**Kick-off: 1U 24-port Cat5e unshielded patch panel**

Network installers need a passive panel that ends 24 building cables at the back of a rack and offers 24 RJ45 sockets at the front. They wire it once; users then change cords for years. We plan 50,000 a year. It is a mid-range product bought largely on price, so cost matters at every step.

**Fit**
- 19-inch rack, 1U, IEC 60297: 482.6 mm wide, 44.45 mm rack unit, fixing slots on 465.1 x 31.75 mm centres. Everything behind the ears passes a 450 mm opening.
- At most 40 mm deep and 700 g.
- Sockets to IEC 60603-7, with at least 0.98 N on each contact for any plug in tolerance.
- Solid wire, 22 to 26 AWG, fitted with the ordinary 110 punch-down tool, to T568A or T568B.

**Performance**
- At 100 MHz, near-end crosstalk loss of at least 43 dB and return loss of at least 20 dB.
- 1.5 A on any path; 48 V working.
- No damage from 150 N of punch-down force on any terminal, 100 N pushing a plug in, or 75 N pulling a latched cord.
- Dry rooms, -10 to 60 °C. Any structural plastic rated UL 94 V-0.

**Use**
- A damaged port must not scrap the panel. A fitter changes it, with a few neighbours at most, using hand tools.
- No fixings show in front except the rack's own.
- Each port has a writing area of at least 12 x 6 mm. The wiring colours can be read while punching down.
- Cables are tied at the rear with ties up to 3.6 mm wide.

We are an ordinary connectivity maker. We have moulding, pressing, machining, soldering and assembly in house, and regular suppliers for castings, extrusions, circuit boards, plating, painting, printing, cable and fasteners.

The designer's answer:

**What the forces ask for**

The panel is passive, so its hard cases are mechanical and electrical at small scale. The largest force is the punch-down tool, 150 N forward on a terminal that may sit at mid-span. Between slots 465.1 mm apart that bends the panel with 150 x 465.1 / 4 = 17,400 N mm. The cord loads are smaller, but one goes each way, so every port has to be held both forward and rearward.

**Four groups of six**

I weigh three layouts. One 24-port unit has the fewest pieces, but its board would be about 440 mm long and one broken port would condemn all of it. Twenty-four separate jacks repair best, but they mean 1.2 million housings, boards and fixings a year. Four six-port modules need 200,000 housings and boards and 400,000 screws, and a repair disturbs only five neighbours. I take those.

At a pitch of 111 mm, four modules fill a body 444 mm wide, which passes the 450 mm opening. Six ports at 15.8 mm fit a window 95 mm wide. That leaves 16 mm of steel between windows, enough for a fixing on each side.

**Keeping a thin face from bending**

A flat plate is the simplest face. At the edge of a window only 43.2 - 16.3 = 26.9 mm of its height is left, and it would have to be 5 mm thick to keep the punch-down stress near 150 MPa. That plate alone weighs about 560 g of the 700 allowed. Folding both long edges back 13.5 mm gives about the same stress in 1.6 mm steel at about 290 g. Through a window and its flange notches the section has a second moment of about 965 mm⁴, so the stress is 17,400 x 8.5 / 965 = 153 MPa and the bow is about 1.5 mm.

The steel is HC260LA, which yields at about 260 MPa. The softest DC01 yields at about 140, short of the 153 that the punch asks for. The sheet is pierced, notched and folded in a progressive die, then powder coated. The die wants one thickness and one bend radius.

Front screws are ruled out, so each module hangs on two bought M3 weld studs, 16 mm long, welded behind the face before coating.

**The socket**

The standard fixes the cavity: 11.9 x 6.8 mm at the plug's stop, with latch catches that end 2.4 mm behind the face. I put the stop 8.6 mm in. The contacts are mine to choose. They must press with 0.98 N on the lowest blade and survive the highest, a lift of up to about 1 mm. If only the 10.6 mm sloping leg bent, 1 mm at its tip would strain it by 3 x 0.5 x 1 / (2 x 10.6²) = 0.67%. That is about 730 MPa, above the 700 or so at which spring-hard CuSn8 yields. So I make a hairpin whose upper leg bends too. I estimate 1.2 to 1.9 N and 0.55% strain, to be tested.

Eight tails at 1.02 mm pitch can't share one row of 0.9 mm holes, because only 0.12 mm of laminate would remain between them. Odd pins therefore go straight back and even pins crank down 2.54 mm to a second row.

The hairpins are too tall to thread through a back wall moulded with the housing. A separate polycarbonate insert takes the eight contacts from its front, parts their tips in a comb, and then goes into the housing from behind. The contact chamber and the room behind the catches also open rearward, so the housing needs no slides in its mould. It is black ABS V0. The insert is polycarbonate because the tails are soldered close to it.

**The terminal**

The terminal is a 0.4 mm tinned phosphor-bronze blade with a 0.32 mm slot, narrower than the 0.40 mm copper of 26 AWG. I estimate each tine at 190 N/mm, so 26 AWG gets (0.40 - 0.32) / 2 x 190 = 8 N. A narrower slot would grip harder, but 0.8 of the thickness is as fine as I want to punch 9.6 million times a year. Eight terminals stand in a white polycarbonate block, which survives the solder wave better than ABS. Pointed teeth part the pairs, and a ledge about 1 mm wide beside the teeth serves the tool's knife.

**Getting 150 N to the steel**

The board is 1.6 mm FR4, 106.8 x 37 mm. Left to span the 103 mm between its studs, it would bow about 12 mm under the punch. So the housing carries six ribs, one at each port, which run the board's full height and stand on the back of the faceplate. They arch 2 mm deep over the terminals' solder tails, which stand out 1.2 mm.

Plugging pushes the other way. A black ABS carrier covers the rear of each module. Its bosses clamp the board's forked ends on the studs, and its rims bear on the feet of the terminal blocks. Each M3 x 8 screw is driven to 0.15 N m over the drag of its dry nylon patch, which gives 0.15 / (0.2 x 0.003) = 250 N. A 100 N push at an end port puts 88 N on the nearer screw, so the joint stays closed when new. It needs 88 of the 250 N to remain as the ABS creeps.

The carrier's tongues enter notches in the flanges with 0.4 mm to spare in depth, so that the board and not the flange seats it. Two keys strike the housing's pegs if the carrier is upside down, because the wiring label would then be wrong. Bridges at its ends take the cable ties.

**Crosstalk**

Pair 3-6 straddles pair 4-5 in every plug, and my long hairpins add to the coupling. The two-layer board has to cancel it with opposite coupling between tracks and small copper fingers. One stage comes too late along the path, so the first overcorrects and a second, near the terminals, takes the excess back. None of this copper is in the model yet. I estimate 43 to 45 dB. The worst case, pairs 3-6 and 4-5 with the worst plug, has no margin.

**Order of assembly**

1. Weld the studs and coat the faceplate.
2. Stitch contacts into inserts, and press the inserts into housings.
3. Stitch terminals into blocks, set six blocks on the board's rear, and wave-solder from its bare front, with the contacts' holes masked.
4. Add the housing. Its pegs enter the board 1.2 mm ahead of the tails, which are soldered from the rear between the block rows.
5. Put each module into its window from behind, then add carrier, label and two screws.
6. Stick on the writing fields last, and test every path.

**Check against the brief**

- Rack fit: met. 482.6 x 43.7 mm, slots on 465.1 x 31.75 mm, body 444 mm.
- Depth and mass: met, 33.1 mm and 570 g.
- Sockets: cavity met, 11.9 x 6.8 mm at the plug's stop. Contact force estimated at 1.2 N on the lowest plug; to be tested. The highest plug, forced up against the ceiling, takes the contacts to about their yield; if they then press the lowest plug with less than 0.98 N, the hairpin's legs must be longer. Nothing stops a six-position telephone plug from going in, and its frame can overbend contacts 1 and 8. That stays open: the contacts must be shown to recover, or the buyer asked whether a warning is enough.
- Wire range: to be tested by punching and sectioning all three sizes. 22 AWG spreads the tines slightly for good, so a terminal that has held it is best not rewired with 26 AWG.
- T568A and T568B: not shown yet. They differ only in the colours on pairs 1-2 and 3-6, so one board can serve both, but its tracks and the label's print have still to be drawn.
- Crosstalk and return loss: to be tested. I expect to trim the fingers on first boards.
- 1.5 A and 48 V: to be tested for temperature rise and insulation.
- 150 N punch: to be tested. The faceplate has 260 / 153 = 1.7 times the yield it needs, before any allowance for the notch corners. Before release, plates of the softest HC260LA coil must be punched near mid-span and checked for a lasting bow.
- 100 N push: the new screw joint holds, with 250 N of clamp against 88; the aged one isn't shown to. The housing's flexing, about 0.3 mm by estimate, is to be tested.
- 75 N pull: the faceplate sees half the punch-down stress; the catches are to be tested.
- Temperature: the plastics soften well above 60 °C. How far the clamped ABS bosses relax is to be tested at 60 °C; if under 88 N is left, they need metal sleeves. The catches are to be pulled at -10 °C too.
- V-0: specified for the ABS and polycarbonate, but not shown. The rating depends on thickness, so grades must be picked that hold it where the housing's walls thin to about 1 mm and the comb teeth to about 0.4 mm.
- Repair: met. Once the module's cable ties are cut and its wires pulled out of the terminals, two screws free six ports. The wires are then punched down afresh.
- Plain front: met, if coating hides the weld marks; to be seen on first plates.
- Writing area: met, 15.3 x 7.8 mm. Wiring colours: to be printed on a label between the terminal rows, which cables already laid may partly cover; to be tested.
- Ties: met. The passage is 3.8 mm wide at its narrowest.
- Cost: not costed. Tools, parts and labour have to be added up before release.

design.py (build123d, millimetres) builds the pieces and their assembly, and ends with product, the parts list, where each made piece names the folder of its shop programs. Its other words: bodies: what moves as one, the first standing still; joins: how the copies of a body hold; flexible: thin and springy; order: each copy with the way it comes from, and how far; show: about six seconds of the product at work; stands: false if it is held, hung or bolted down; mounted: what a wall, door or bench holds; part_of: the larger machine; limbs: a latch, tab or flap that bends as part of its piece; yearly: how many are made in a year; spec: the ratings, loads, sizes and flows of such a product; tools: tool points with their payload.

FILE: design.py
"""1U 24-port Cat5e patch panel: a steel faceplate and four six-port modules.

Pieces are built as seen from the rear: y up from the panel's middle, z back from its face.
"""
from math import cos, radians, sin, tan

from build123d import *


DRAFT, PLAY, BITE = 0.5, 0.2, 0.05  # BITE: how far a barb or crush rib stands in its wall

# Faceplate: rack 19 1U, IEC 60297
WIDTH, HEIGHT, SHEET, CORNER_R = 482.6, 43.7, 1.6, 0.8
SLOTS_X, SLOTS_Y, SLOT_L, SLOT_W = 465.1, 31.75, 12.4, 7.8
BODY_W, BODY_H, BEND_R = 444, 43.2, 0.8
FLANGE_Z, NOTCH_Z, NOTCH_R = 13.5, 12, 0.8
MODULES, MODULE_PITCH, WINDOW_W, WINDOW_H = 4, 111, 95, 16.3
FILM, FIELD_W, FIELD_H, FIELD_Y = 0.1, 15.3, 7.8, 15.1  # write-on labels

# Standoffs: tapped weld studs, ISO 13918 type IT
STANDOFF_X, STANDOFF_D, STANDOFF_L, COLLAR_D, COLLAR_H, THREAD, THREAD_L = 51.5, 5, 16, 6.5, 0.8, 3, 5

# Ports: RJ45 jack, IEC 60603-7
PORTS, PORT_PITCH, PINS, PIN_PITCH = 6, 15.8, 8, 1.02
PORT_W, PORT_H, CEILING = 12.05, 6.95, 3  # at the mouth; with the draft, 11.9 x 6.8 at the plug's stop
FLOOR = CEILING - PORT_H
LATCH_W, LATCH_Y, LEVER_W, LEVER_Y = 6.3, -5.55, 4.06, -7
CATCH_Z, STOP_Z, STOP_H, BACK_Z = 2.4, 8.6, 1.3, 11

# Jack housing
FACE_W, FACE_H = 94.4, 15.9
BOARD_Z = SHEET + STANDOFF_L
JACK_WALL, BACK_T, CHAMBER_W, ROOF, SILL, SHELL_TOP, SHELL_LOW = 1.15, 1.4, 10.3, 8.1, -1.4, 9.4, -8.7
LATCH_ROOM_W, LATCH_ROOM_LOW, LATCH_ROOM_HIGH = 6.6, -7.15, -3.45
RIB_T, RELIEF_Y, RELIEF_W, RELIEF_DEPTH, GUIDE_Z = 1.8, 12.8, 6, 2, 2.8
PEG_HOLE, PEG_D, PEG_L, PEG_POINT, PEG_Y, POST_D = 2.3, 2.2, 4, 0.5, 7.5, 2.6  # pegs enter the board before the tails

# Contact insert
SEAT_W, INSERT_L, INSERT_T, CRUSH_R, CRUSH_PITCH, SNUG = 11.9, 2.4, 1.8, 0.5, 5, 0.02
COMB_W, COMB_STEPS, COMB_END = 10, [(0.6, BACK_Z), (2.6, 12.1)], 13.2  # (y, z) of the teeth's corners
COMB_RAMP, COMB_MOUTH, COMB_SLOT = 20, 0.66, 0.56
FUNNEL_H, FUNNEL_ANGLE = 0.3, 30  # lead-ins for contacts and terminals
INSERT_Z, INSERT_W, INSERT_H = BOARD_Z - INSERT_L, SEAT_W - BITE, ROOF - SILL - BITE

# Spring contacts: hairpins with their tails in two rows. Both legs bend under a plug, and press with 1.2 to 1.9 N
# on blades 5.89 to 6.15 high (TIA-1096: 0.98 N at least), at 0.55% strain at most.
CONTACT_W, CONTACT_T, CONTACT_R, TAIL = 0.48, 0.5, 1.5, 1.2
LEG_Y, ROW_GAP, CRANK_Z, CRANK = 6.9, 2.54, 13.5, 60
NOSE_Z, KNEE_Y, BEAM, SLOPE, PRELOAD = 2.2, 3.35, 10.6, 18, 1  # formed PRELOAD degrees more open
BARB_Z, BARB_L, SHOULDER_W, SHOULDER_L, TAIL_POINT = INSERT_Z + 0.9, 0.8, 1.2, 0.6, 0.14
LOW_Y = LEG_Y - ROW_GAP
TIP_Y, TIP_Z = KNEE_Y - BEAM * sin(radians(SLOPE)), NOSE_Z + BEAM * cos(radians(SLOPE))
REST_Y, REST_Z = TIP_Y - CONTACT_T / 2 * cos(radians(SLOPE)), TIP_Z - CONTACT_T / 2 * sin(radians(SLOPE))  # on the comb

# Circuit board
BOARD_W, BOARD_H, BOARD_T, PIN_HOLE, IDC_HOLE = 106.8, 37, 1.6, 0.9, 1.05
REAR_Z = BOARD_Z + BOARD_T

# Punch-down terminals and blocks: 110 type, 22 to 26 AWG; heights from the board
BLOCKS, WAYS, IDC_PITCH, IDC_Y = 3, 8, 3.81, 14
IDC_T, IDC_W, IDC_H, TAIL_W, SPUR_Y, TIP_BREAK = 0.4, 3.1, 11, 0.7, 1, 0.2
IDC_SLOT, VEE_W, VEE_H, TIPS_W, TAPER_Y = 0.32, 1.7, 1.2, 2.7, 5.5
EYE = [(4.6, 0.5), (6.8, 1.2)]  # (height, diameter) of its ends; the tines are stiff enough to cut through to 26 AWG
BLOCK_L, BLOCK_W, TEETH_W, FOOT_W, FOOT_H, SEAT_H = 31.2, 7, 4.8, 9, 1.5, 2.2
WIRE_SLOT, WIRE_MOUTH, WIRE_FLOOR, TOOTH_H, POINT_H, LEAD_IN = 0.75, 0.9, 7.8, 12, 13.8, 0.6
TOOL_ROOM, TINE_ROOM, BLADE_SEAT, FUNNEL = (2, 2.4), (3.4, 0.7), (3.15, 0.45), (3.4, 0.8)

# Carrier
CARRIER_W, CARRIER_FRONT, CARRIER_BACK, TONGUE_Z, WALL = 110.6, 14, 25.5, 12.4, 1.6
BRIDGE_Y, BRIDGE_W, BRIDGE_H, BRIDGE_TAPER = 6.5, 3.6, 4.6, 7
BRIDGE_X, BRIDGE_L, TIE_WINDOW, TIE_H = 50.8, 8.4, (4.9, 4.2), 3  # for ties 3.6 wide
BOSS_D, SOCKET_D, WELL_D, WELL_Z, SCREW_HOLE = 8.4, 5.7, 6, REAR_Z + 2, 3.4
OPENING_W, OPENING_H, RIM, RIM_Z, KEY_L = 95.4, 7.6, 1.1, REAR_Z + FOOT_H, 3.6
LABEL_W, LABEL_H, LABEL_R = 90, 17, 1
SCREW_L, HEAD_D, HEAD_H = 8, 5.6, 2.4


def row(count, pitch):
    return [(i - (count - 1) / 2) * pitch for i in range(count)]


MODULE_XS = row(MODULES, MODULE_PITCH)
PORT_XS = row(PORTS, PORT_PITCH)
PIN_XS = row(PINS, -PIN_PITCH)  # pins 1 to 8; the odd ones have straight tails
WAY_XS = row(WAYS, IDC_PITCH)
PIN_AT = [(x, LOW_Y if i % 2 else LEG_Y) for i, x in enumerate(PIN_XS)]
BLOCK_AT = [(x, y) for y in (IDC_Y, -IDC_Y) for x in row(BLOCKS, 2 * PORT_PITCH)]
IDC_ROWS = [(0, IDC_Y), (0, -IDC_Y)]
IDC_AT = [(x + way, y) for x, y in BLOCK_AT for way in WAY_XS]
PEG_AT = [(x, PEG_Y) for x in row(2, 4 * PORT_PITCH)]
ON_BASE = (Align.CENTER, Align.MIN)
UPRIGHT = (Align.CENTER, Align.CENTER, Align.MIN)


def at_ports(z, width, low, high):
    """One rectangle at each port, at the depth z."""
    with BuildSketch(Plane.XY.offset(z)) as sketch:
        with Locations([(x, low) for x in PORT_XS]):
            Rectangle(width, high - low, align=ON_BASE)
    return sketch.sketch


def from_rear(places, width, height, rear, front):
    """Drafted blocks that narrow toward the front."""
    with BuildPart() as blocks:
        with BuildSketch():
            with Locations(places):
                Rectangle(width, height)
        extrude(amount=rear - front, taper=DRAFT)
    return Pos(0, 0, rear) * Rot(0, 180, 0) * blocks.part


def comb_slot(mouth, end):
    """The way for one contact between two teeth, which narrows from its mouth to its end, each (z, low, high)."""
    with BuildPart() as slot:
        for width, (z, low, high) in ((COMB_MOUTH, mouth), (COMB_SLOT, end)):
            with BuildSketch(Plane.XY.offset(z)):
                with Locations((0, low)):
                    Rectangle(width, high - low, align=ON_BASE)
        loft(ruled=True)
    return slot.part


def make_faceplate():
    with BuildPart() as plate:
        with BuildSketch(Plane.YZ) as channel:
            Rectangle(BODY_H, FLANGE_Z, align=ON_BASE)
            fillet(channel.vertices().group_by(Axis.Y)[0], BEND_R + SHEET)
            with Locations((0, SHEET + FLANGE_Z / 2)):
                RectangleRounded(BODY_H - 2 * SHEET, FLANGE_Z, BEND_R, mode=Mode.SUBTRACT)
        extrude(amount=BODY_W / 2, both=True)
        with BuildSketch():  # ears
            RectangleRounded(WIDTH, HEIGHT, CORNER_R)
            Rectangle(BODY_W, HEIGHT, mode=Mode.SUBTRACT)
        extrude(amount=SHEET)
        with BuildSketch():
            with GridLocations(SLOTS_X, SLOTS_Y, 2, 2):
                SlotOverall(SLOT_L, SLOT_W)
            with GridLocations(MODULE_PITCH, 0, MODULES, 1):
                Rectangle(WINDOW_W, WINDOW_H)
        extrude(amount=SHEET, mode=Mode.SUBTRACT)
        with BuildSketch(Plane.XZ):
            with Locations([(x, NOTCH_Z) for x in MODULE_XS]):
                RectangleRounded(WINDOW_W, FLANGE_Z, NOTCH_R, align=ON_BASE)
        extrude(amount=HEIGHT, both=True, mode=Mode.SUBTRACT)
    return plate.part


def make_port_cavities():
    """The room for the plugs, as it opens to the front."""
    with BuildPart() as room:
        extrude(at_ports(0, PORT_W, FLOOR, CEILING), STOP_Z, taper=DRAFT)
        extrude(at_ports(STOP_Z, PORT_W - PLAY, FLOOR + STOP_H, CEILING - PLAY), BACK_Z - STOP_Z)
        extrude(at_ports(STOP_Z, LATCH_W, FLOOR + PLAY, 0), BACK_Z - STOP_Z)
        extrude(at_ports(0, LATCH_W, LATCH_Y, 0), CATCH_Z)
        extrude(at_ports(0, LEVER_W, LEVER_Y, 0), CATCH_Z)
    return room.part


def make_rear_rooms():
    """Cored from behind: the contact chamber, the room behind the catches and the room behind the back wall."""
    with BuildPart() as rooms:
        for width, low, high, z in ((CHAMBER_W, SILL - PLAY / 2, ROOF - PLAY / 2, GUIDE_Z),
                                    (LATCH_ROOM_W, LATCH_ROOM_LOW, LATCH_ROOM_HIGH, CATCH_Z),
                                    (CHAMBER_W, FLOOR, 0, BACK_Z + BACK_T)):
            add(from_rear([(x, (low + high) / 2) for x in PORT_XS], width, high - low, BOARD_Z, z))
    return rooms.part


def make_jack_housing():
    depth = BOARD_Z - SHEET
    guide = comb_slot((GUIDE_Z, CEILING - PLAY, ROOF - 2 * PLAY), (SHEET, CEILING - PLAY, LEG_Y))
    with BuildPart() as housing:
        Box(FACE_W, FACE_H, SHEET, align=UPRIGHT)
        with BuildSketch(Plane.XY.offset(SHEET)):  # a roof and a floor make the six shells one beam
            with Locations((0, ROOF), (0, SHELL_LOW)):
                Rectangle(FACE_W, SHELL_TOP - ROOF, align=ON_BASE)
        extrude(amount=depth, taper=DRAFT)
        extrude(at_ports(SHEET, PORT_W + 2 * JACK_WALL, FLOOR - JACK_WALL, SHELL_TOP), depth, taper=DRAFT)
        extrude(at_ports(SHEET, LATCH_ROOM_W + 2 * BACK_T, SHELL_LOW, 0), depth, taper=DRAFT)
        # ribs take the punch-down force from the board to the faceplate
        extrude(at_ports(SHEET, RIB_T, -BOARD_H / 2, BOARD_H / 2), depth, taper=DRAFT)
        reliefs = [(0, y) for y in row(2, 2 * RELIEF_Y)]  # the ribs arch over the terminals' solder joints
        add(from_rear(reliefs, FACE_W, RELIEF_W, BOARD_Z, BOARD_Z - RELIEF_DEPTH), mode=Mode.SUBTRACT)
        with BuildSketch(Plane.XY.offset(SHEET)):
            with Locations(PEG_AT):
                Circle(POST_D / 2)
        extrude(amount=depth, taper=DRAFT)
        with Locations([(x, y, BOARD_Z) for x, y in PEG_AT]):
            Cone(PEG_D / 2, PEG_D / 2 - PEG_L * tan(radians(DRAFT)), PEG_L, align=UPRIGHT)
        chamfer(housing.edges().group_by(Axis.Z)[-1], PEG_POINT)
        add(make_port_cavities(), mode=Mode.SUBTRACT)
        add(make_rear_rooms(), mode=Mode.SUBTRACT)
        with Locations([(port + x, 0) for port in PORT_XS for x in PIN_XS]):  # each contact's bend lies in a slot
            add(guide, mode=Mode.SUBTRACT)
        extrude(at_ports(INSERT_Z, SEAT_W, SILL, ROOF), INSERT_L, mode=Mode.SUBTRACT)  # seats for the inserts
    return housing.part


def make_tail_funnels():
    with BuildPart() as funnels:
        with BuildSketch(Plane.XY.offset(FUNNEL_H)):
            with Locations(PIN_AT):
                Rectangle(CONTACT_W, CONTACT_T - SNUG)
        extrude(amount=-FUNNEL_H, taper=-FUNNEL_ANGLE)
    return funnels.part


def make_contact_insert():
    slot = comb_slot(*[(z - INSERT_Z, REST_Y + (z - REST_Z) * tan(radians(COMB_RAMP)), CEILING) for z in (BACK_Z, COMB_END)])
    with BuildPart() as insert:
        with Locations((0, (ROOF + SILL) / 2)):
            Box(INSERT_W, INSERT_H, INSERT_L, align=UPRIGHT)
            # crush ribs centre it in its seat, where the board then shuts it in
            with GridLocations(SEAT_W + 2 * (BITE - CRUSH_R), CRUSH_PITCH, 2, 2):
                Cylinder(CRUSH_R, INSERT_T, align=UPRIGHT)
            with GridLocations(2 * CRUSH_PITCH, ROOF - SILL + 2 * (BITE - CRUSH_R), 2, 2):
                Cylinder(CRUSH_R, INSERT_T, align=UPRIGHT)
            with Locations((0, 0, INSERT_T)):  # two feet stand on the board, clear of the solder
                Box(INSERT_W - 2 * JACK_WALL, INSERT_H, INSERT_L, align=UPRIGHT, mode=Mode.SUBTRACT)
        with Locations(PIN_AT):  # holes for the barbed tails, a little tight so that the springs' roots can't rock
            Box(CONTACT_W, CONTACT_T - SNUG, INSERT_T, align=UPRIGHT, mode=Mode.SUBTRACT)
        add(make_tail_funnels(), mode=Mode.SUBTRACT)
        for y, z in COMB_STEPS:
            add(from_rear([(0, (y + SILL) / 2)], COMB_W, y - SILL - BITE, 0, z - INSERT_Z))
        with GridLocations(PIN_PITCH, 0, PINS, 1):  # the comb parts the contacts' tips, which ride up its floor to their preload
            add(slot, mode=Mode.SUBTRACT)
    return insert.part


# Corners (y, z) of the contacts' centre lines, from tail to tip
HAIRPIN = [(LEG_Y, NOSE_Z), (KNEE_Y, NOSE_Z), (TIP_Y, TIP_Z)]
STRAIGHT = [(LEG_Y, REAR_Z + TAIL), *HAIRPIN]
CRANKED = [(LOW_Y, REAR_Z + TAIL), (LOW_Y, CRANK_Z), (LEG_Y, CRANK_Z - ROW_GAP / tan(radians(CRANK))), *HAIRPIN]
# One edge (x, z) of their roots: a barb, then the shoulder by which they are pushed home against the insert
ROOT = [(CONTACT_W / 2, BARB_Z + BARB_L), (CONTACT_W / 2 + BITE, BARB_Z), (CONTACT_W / 2, BARB_Z), (CONTACT_W / 2, INSERT_Z),
        (SHOULDER_W / 2, INSERT_Z), (SHOULDER_W / 2, INSERT_Z - SHOULDER_L), (CONTACT_W / 2, INSERT_Z - SHOULDER_L)]


def spring_contact(corners):
    with BuildPart() as contact:
        with BuildLine(Plane.YZ):
            FilletPolyline(corners, radius=CONTACT_R + CONTACT_T / 2)
        with BuildSketch(Plane(origin=(0, *corners[0]))):
            Rectangle(CONTACT_W, CONTACT_T)
        sweep()
        chamfer(contact.edges().filter_by(Axis.Y).group_by(Axis.Z)[-1], TAIL_POINT)
        with BuildSketch(Plane.XZ.offset(-corners[0][0])):
            Polygon(ROOT + [(-x, z) for x, z in reversed(ROOT)], align=None)
        extrude(amount=CONTACT_T / 2, both=True)
    return contact.part


def make_straight_contact():
    return spring_contact(STRAIGHT)


def make_cranked_contact():
    return spring_contact(CRANKED)


def make_circuit_board():
    with BuildPart() as board:
        with BuildSketch():
            Rectangle(BOARD_W, BOARD_H)
            pins = [(port + x, y) for port in PORT_XS for x, y in PIN_AT]
            for places, d in ((pins, PIN_HOLE), (IDC_AT, IDC_HOLE), (PEG_AT, PEG_HOLE)):
                with Locations(places):
                    Circle(d / 2, mode=Mode.SUBTRACT)
            with GridLocations(2 * STANDOFF_X + SCREW_HOLE, 0, 2, 1):  # forked ends, which the screws clamp on the standoffs
                SlotOverall(2 * SCREW_HOLE, SCREW_HOLE, mode=Mode.SUBTRACT)
        extrude(amount=BOARD_T)
    return board.part


# Half of a terminal's outline, from the tail past the barb up the side and down the V
TERMINAL = [(TAIL_W / 4, -BOARD_T - TAIL), (TAIL_W / 2, -BOARD_T - TAIL / 2), (TAIL_W / 2, 0), (IDC_W / 2, 0),
            (IDC_W / 2, SPUR_Y), (BLADE_SEAT[0] / 2 + BITE, SPUR_Y), (IDC_W / 2, SEAT_H), (IDC_W / 2, TAPER_Y),
            (TIPS_W / 2, IDC_H - 2 * TIP_BREAK), (TIPS_W / 2 - TIP_BREAK, IDC_H),
            (VEE_W / 2, IDC_H), (IDC_SLOT / 2, IDC_H - VEE_H)]


def make_eye():
    """The opening under the wire slot, which tapers the tines so that they bend along their whole length."""
    (low, small), (high, large) = EYE
    with BuildSketch() as eye:
        with BuildLine():
            root, top = CenterArc((0, low), small / 2, 180, 180), CenterArc((0, high), large / 2, 0, 180)
            Line(root @ 1, top @ 0)
            Line(top @ 1, root @ 0)
        make_face()
    return eye.sketch


def make_idc_terminal():
    with BuildPart() as terminal:
        with BuildSketch():
            Polygon(TERMINAL + [(-x, y) for x, y in reversed(TERMINAL)], align=None)
            add(make_eye(), mode=Mode.SUBTRACT)
            with Locations((0, EYE[1][0])):
                Rectangle(IDC_SLOT, IDC_H, align=ON_BASE, mode=Mode.SUBTRACT)
        extrude(amount=IDC_T / 2, both=True)
    return terminal.part


# The gap for one wire, from the slot's floor round over the flat tooth and down the pointed one
WIRE_GAP = [(-WIRE_SLOT / 2, WIRE_FLOOR), (WIRE_SLOT / 2, WIRE_FLOOR), (WIRE_MOUTH / 2, TOOTH_H - LEAD_IN),
            (WIRE_MOUTH / 2 + LEAD_IN, TOOTH_H), (IDC_PITCH, TOOTH_H), (IDC_PITCH, POINT_H),
            ((LEAD_IN - IDC_PITCH) / 2, POINT_H), (-WIRE_MOUTH / 2, TOOTH_H - LEAD_IN)]
# The room beside the teeth: the tool's knife cuts the wire's end on a ledge that is level with the slots' floor
LEDGE = [(TEETH_W / 2, WIRE_FLOOR), (BLOCK_W, WIRE_FLOOR), (BLOCK_W, POINT_H),
         (TEETH_W / 2 - (POINT_H - WIRE_FLOOR) * tan(radians(DRAFT)), POINT_H)]


def make_idc_block():
    with BuildPart() as block:
        Box(BLOCK_L, FOOT_W, FOOT_H, align=UPRIGHT)
        with BuildSketch(Plane.XY.offset(FOOT_H)):
            Rectangle(BLOCK_L, BLOCK_W)
        extrude(amount=POINT_H - FOOT_H, taper=DRAFT)
        with BuildSketch(Plane.YZ):
            Polygon(LEDGE, align=None)
            mirror(about=Plane.YZ)
        extrude(amount=BLOCK_L, both=True, mode=Mode.SUBTRACT)
        with BuildSketch(Plane.XZ):  # a pointed tooth parts each pair; flat teeth stand between pairs
            with Locations([(x, 0) for x in WAY_XS[1::2]]):
                Polygon(WIRE_GAP, align=None)
            mirror(about=Plane.YZ)
        extrude(amount=FOOT_W, both=True, mode=Mode.SUBTRACT)
        for size in (TOOL_ROOM, TINE_ROOM):
            add(from_rear([(x, 0) for x in WAY_XS], *size, POINT_H, SEAT_H), mode=Mode.SUBTRACT)
        with GridLocations(IDC_PITCH, 0, WAYS, 1):  # seats for the terminals' barbs
            Box(*BLADE_SEAT, SEAT_H, align=UPRIGHT, mode=Mode.SUBTRACT)
        with BuildSketch():
            with GridLocations(IDC_PITCH, 0, WAYS, 1):
                Rectangle(*FUNNEL)
        extrude(amount=FUNNEL_H, taper=FUNNEL_ANGLE, mode=Mode.SUBTRACT)
    return block.part


def make_tie_passages():
    """The room under the cable-tie bridges."""
    with BuildPart() as room:
        with BuildSketch(Plane.XY.offset(CARRIER_BACK - WALL)):
            with GridLocations(2 * BRIDGE_X, 2 * BRIDGE_Y, 2, 2):
                Rectangle(*TIE_WINDOW)
        extrude(amount=WALL + TIE_H, taper=BRIDGE_TAPER)
    return room.part


def make_rear_openings():
    """Two openings for the blocks, and two wells that keep the screws' heads out of the ties' way."""
    with BuildPart() as openings:
        add(from_rear(IDC_ROWS, OPENING_W, OPENING_H, CARRIER_BACK, RIM_Z))
        with BuildSketch(Plane.XY.offset(WELL_Z)):
            with GridLocations(2 * STANDOFF_X, 0, 2, 1):
                Circle(WELL_D / 2)
        extrude(amount=CARRIER_BACK - WELL_Z, taper=-DRAFT)
    return openings.part

def make_carrier():
    inside = CARRIER_BACK - WALL
    with BuildPart() as carrier:
        with BuildSketch(Plane.XY.offset(CARRIER_FRONT)):
            RectangleRounded(CARRIER_W, BODY_H, 0.5)
        extrude(amount=CARRIER_BACK - CARRIER_FRONT, taper=DRAFT)
        with BuildSketch(Plane.XY.offset(CARRIER_FRONT)) as hollow:  # room for the board and the standoffs
            RectangleRounded(CARRIER_W - 2 * WALL, BODY_H - 2 * WALL, WALL / 2)
            with GridLocations(2 * STANDOFF_X, 0, 2, 1):
                Circle(SOCKET_D / 2)
        extrude(amount=REAR_Z - CARRIER_FRONT, taper=DRAFT, mode=Mode.SUBTRACT)
        with BuildSketch(Plane.XY.offset(CARRIER_FRONT)):  # a screw boss stands on each end of the board
            add(hollow.sketch_local)
            with GridLocations(2 * STANDOFF_X + BOSS_D, 0, 2, 1):
                SlotOverall(2 * BOSS_D, BOSS_D, mode=Mode.SUBTRACT)
        extrude(amount=inside - CARRIER_FRONT, taper=DRAFT, mode=Mode.SUBTRACT)
        with GridLocations(0, BODY_H - WALL, 1, 2), Locations((0, 0, TONGUE_Z)):  # tongues
            Box(FACE_W, WALL, CARRIER_FRONT - TONGUE_Z, align=UPRIGHT)
        # rims trap the blocks' feet and back the board when a plug is pushed in
        add(from_rear(IDC_ROWS, OPENING_W + 2 * RIM, OPENING_H + 2 * RIM, inside, RIM_Z))
        # keys stand on the board, and strike the housing's pegs if the carrier and its label are upside down
        add(from_rear([(x, -y) for x, y in PEG_AT], RIM, KEY_L, inside, REAR_Z))
        add(make_rear_openings(), mode=Mode.SUBTRACT)
        with BuildSketch(Plane.XY.offset(CARRIER_BACK)):  # cable-tie bridges
            with GridLocations(2 * BRIDGE_X, 2 * BRIDGE_Y, 2, 2):
                Rectangle(BRIDGE_L, BRIDGE_W)
        extrude(amount=BRIDGE_H, taper=BRIDGE_TAPER)
        add(make_tie_passages(), mode=Mode.SUBTRACT)
        with GridLocations(2 * STANDOFF_X, 0, 2, 1):
            Hole(SCREW_HOLE / 2)
    return carrier.part


def make_wiring_label():
    with BuildPart() as label:
        with BuildSketch():
            RectangleRounded(LABEL_W, LABEL_H, LABEL_R)
        extrude(amount=FILM)
    return label.part


def make_writing_field():
    with BuildPart() as field:
        Box(FIELD_W, FIELD_H, FILM, align=UPRIGHT)
    return field.part


def make_standoff():
    with BuildPart() as standoff:
        Cylinder(STANDOFF_D / 2, STANDOFF_L, align=UPRIGHT)
        Cylinder(COLLAR_D / 2, COLLAR_H, align=UPRIGHT)
        with Locations((0, 0, STANDOFF_L)):
            Hole(THREAD / 2, THREAD_L)
    return standoff.part


def make_screw():
    with BuildPart() as screw:
        Cylinder(HEAD_D / 2, HEAD_H, align=UPRIGHT)
        fillet(screw.edges().sort_by(Axis.Z)[-1], HEAD_H / 2)
        with Locations((0, 0, HEAD_H)):  # cross recess
            Box(THREAD, 0.7, HEAD_H, mode=Mode.SUBTRACT)
            Box(0.7, THREAD, HEAD_H, mode=Mode.SUBTRACT)
        with Locations((0, 0, -SCREW_L)):
            Cylinder(THREAD / 2, SCREW_L, align=UPRIGHT)
    return screw.part


if __name__ == "__main__":
    panel = Plane(origin=(0, 0, HEIGHT / 2), x_dir=(-1, 0, 0), z_dir=(0, 1, 0)).location
    modules = [panel * Pos(-x, 0) for x in MODULE_XS]
    ports = [m * Pos(-x, 0) for m in modules for x in PORT_XS]
    ends = [m * Pos(x, 0) for m in modules for x in (STANDOFF_X, -STANDOFF_X)]
    housing, insert, board, carrier = make_jack_housing(), make_contact_insert(), make_circuit_board(), make_carrier()
    straight, cranked = make_straight_contact(), make_cranked_contact()
    terminal, block = make_idc_terminal(), make_idc_block()
    label, field, standoff, screw = make_wiring_label(), make_writing_field(), make_standoff(), make_screw()
    assembly = Compound(children=[
        panel * make_faceplate(),  # Faceplate-1
        *[e * Pos(0, 0, SHEET) * standoff for e in ends],  # Standoff
        *[p * Pos(0, FIELD_Y, -FILM) * field for p in ports],  # Writing field
        *[m * housing for m in modules],  # Jack housing
        *[p * Pos(0, 0, INSERT_Z) * insert for p in ports],  # Contact insert
        *[p * Pos(x, 0) * straight for p in ports for x in PIN_XS[::2]],  # Straight contact
        *[p * Pos(x, 0) * cranked for p in ports for x in PIN_XS[1::2]],  # Cranked contact
        *[m * Pos(0, 0, BOARD_Z) * board for m in modules],  # Circuit board
        *[m * Pos(x, y, REAR_Z) * Rot(90, 0, 0) * terminal for m in modules for x, y in IDC_AT],  # IDC terminal
        *[m * Pos(x, y, REAR_Z) * block for m in modules for x, y in BLOCK_AT],  # IDC block
        *[m * carrier for m in modules],  # Carrier
        *[m * Pos(0, 0, CARRIER_BACK) * label for m in modules],  # Wiring label
        *[e * Pos(0, 0, WELL_Z) * screw for e in ends],  # Screw
    ])


def copies(piece, each, n=0):
    """The names of the n-th set of so many copies."""
    return [f"{piece}-{n * each + i + 1}" for i in range(each)]


def put(names, way, travel):
    return {"put": names, "from": way, "travel": travel}


FRONT, REAR = [0, -1, 0], [0, 1, 0]
standoffs, fields = copies("Standoff", 2 * MODULES), copies("Writing field", MODULES * PORTS)
joins = [[s, "Faceplate-1", "weld"] for s in standoffs]  # stud welds, made before the coat
joins += [[f, "Faceplate-1", "glue"] for f in fields]  # self-adhesive, like the wiring labels
order = [{"put": ["Faceplate-1"]}, put(standoffs, REAR, 20)]
for m in range(MODULES):
    jack, pcb, cover, sticker = (f"{p}-{m + 1}" for p in ("Jack housing", "Circuit board", "Carrier", "Wiring label"))
    loading = [{"put": [jack]}]
    for p in range(m * PORTS, (m + 1) * PORTS):
        holder = f"Contact insert-{p + 1}"
        odd, even = copies("Straight contact", PINS // 2, p), copies("Cranked contact", PINS // 2, p)
        joins += [[holder, jack, "press"]]  # the pegs only locate the housing; inserts and soldered tails hold it to the board
        joins += [[c, other, how] for c in odd + even for other, how in ((holder, "press"), (pcb, "solder"))]
        order += [{"group": f"insert {p + 1}", "steps": [{"put": [holder]}, put(odd + even, FRONT, 10)]}]
        loading += [put([f"@insert {p + 1}"], REAR, 20)]
    soldering = [{"put": [pcb]}]  # loaded blocks first, while the board's front is bare; then the jack, between the rows
    for b in range(m * len(BLOCK_AT), (m + 1) * len(BLOCK_AT)):
        holder, terminals = f"IDC block-{b + 1}", copies("IDC terminal", WAYS, b)
        joins += [[t, other, how] for t in terminals for other, how in ((holder, "press"), (pcb, "solder"))]
        order += [{"group": f"block {b + 1}", "steps": [{"put": [holder]}, put(terminals, FRONT, 15)]}]
        soldering += [put([f"@block {b + 1}"], REAR, 20)]
    joins += [[sticker, cover, "glue"]]
    order += [{"group": f"jack {m + 1}", "steps": loading},
              {"group": f"module {m + 1}", "steps": [*soldering, put([f"@jack {m + 1}"], FRONT, 25)]},
              put([f"@module {m + 1}"], REAR, 30), put([cover], REAR, 30), put([sticker], REAR, 15),
              put(copies("Screw", 2, m), REAR, 25)]  # locked by a dry nylon patch; 0.15 N m over its drag: 250 N each clamp carrier and board
order += [put(fields, FRONT, 5)]  # six at a time, from the liner that spaces them

LIFT, BEND_Y = 7, LEG_Y - CONTACT_R - CONTACT_T
limbs = [{"name": f"port 1 pin {i + 1}", "of": f"{('Straight', 'Cranked')[i % 2]} contact-{i // 2 + 1}",
          "box": [[-CONTACT_W, SILL, SHEET], [CONTACT_W, BEND_Y, TIP_Z + PLAY]],
          "at": [MODULE_XS[0] + PORT_XS[0] - x, NOSE_Z, HEIGHT / 2 + BEND_Y], "axis": [1, 0, 0], "range": [0, LIFT]}
         for i, x in enumerate(PIN_XS)]

product = {
    "name": "1U 24-port Cat5e patch panel",
    "yearly": 50000,
    "pieces": {
        "Faceplate": {"folder": "faceplate", "material": "steel HC260LA", "finish": "#363231 paint"},
        "Standoff": {"bought": "tapped weld stud ISO 13918 IT, M3 in 5 x 16", "material": "steel", "finish": "#363231 paint", "grams": 2.3,
                     "threads": [{"male": False, "d": THREAD, "pitch": 0.5, "from": [0, 0, STANDOFF_L], "to": [0, 0, STANDOFF_L - THREAD_L]}]},
        "Writing field": {"folder": "writing_field", "material": "PET", "finish": "white plastic"},
        "Jack housing": {"folder": "jack_housing", "material": "ABS V0", "finish": "#38373b plastic"},
        "Contact insert": {"folder": "contact_insert", "material": "PC V0", "finish": "clear"},
        # contacts and terminals are of spring-hard CuSn8
        "Straight contact": {"folder": "straight_contact", "material": "phosphor bronze", "finish": "gold", "flexible": True},
        "Cranked contact": {"folder": "cranked_contact", "material": "phosphor bronze", "finish": "gold", "flexible": True},
        "Circuit board": {"folder": "circuit_board", "material": "FR4", "finish": "green plastic"},
        "IDC terminal": {"folder": "idc_terminal", "material": "phosphor bronze", "finish": "tin"},
        "IDC block": {"folder": "idc_block", "material": "PC V0", "finish": "white plastic"},
        "Carrier": {"folder": "carrier", "material": "ABS V0", "finish": "#363436 plastic"},
        "Wiring label": {"folder": "wiring_label", "material": "PET", "finish": "white plastic"},
        "Screw": {"bought": f"ISO7045 M{THREAD}x{SCREW_L}"},
    },
    "bodies": {"panel": ["Faceplate-1"]},
    "joins": joins,
    "order": order,
    "limbs": limbs,
    "show": [{"move": {limb["name"]: LIFT for limb in limbs}, "seconds": 3},
             {"move": {limb["name"]: 0 for limb in limbs}, "seconds": 3}],
    "stands": False,
    "mounted": ["Faceplate-1"],  # only at its four slots, by the rack's M6 screws
    "part_of": "19-inch rack",
    "spec": {
        "size": [WIDTH, REAR_Z + POINT_H + FILM, HEIGHT],
        "grams": 570,
        "mates": [["Faceplate-1", "rack 19 1U"], ["Jack housing-1", "RJ45 jack"]],
        "swap": {"pull": FRONT, "grip": "Faceplate-1", "tools": True},
        "loads": [{"on": "Jack housing-2", "newtons": 75, "way": FRONT},  # a pull on a latched cord
                  {"on": "Jack housing-2", "newtons": 100, "way": REAR},  # a plug pushed with a hand's full force
                  {"on": "IDC block-8", "newtons": 150, "way": FRONT}],  # the punch-down tool
        "volts": 48,  # working; the insulation is rated 150
        "amps": {"Straight contact-1": 1.5, "Cranked contact-1": 1.5, "IDC terminal-1": 1.5},  # the most on one path
    },
}
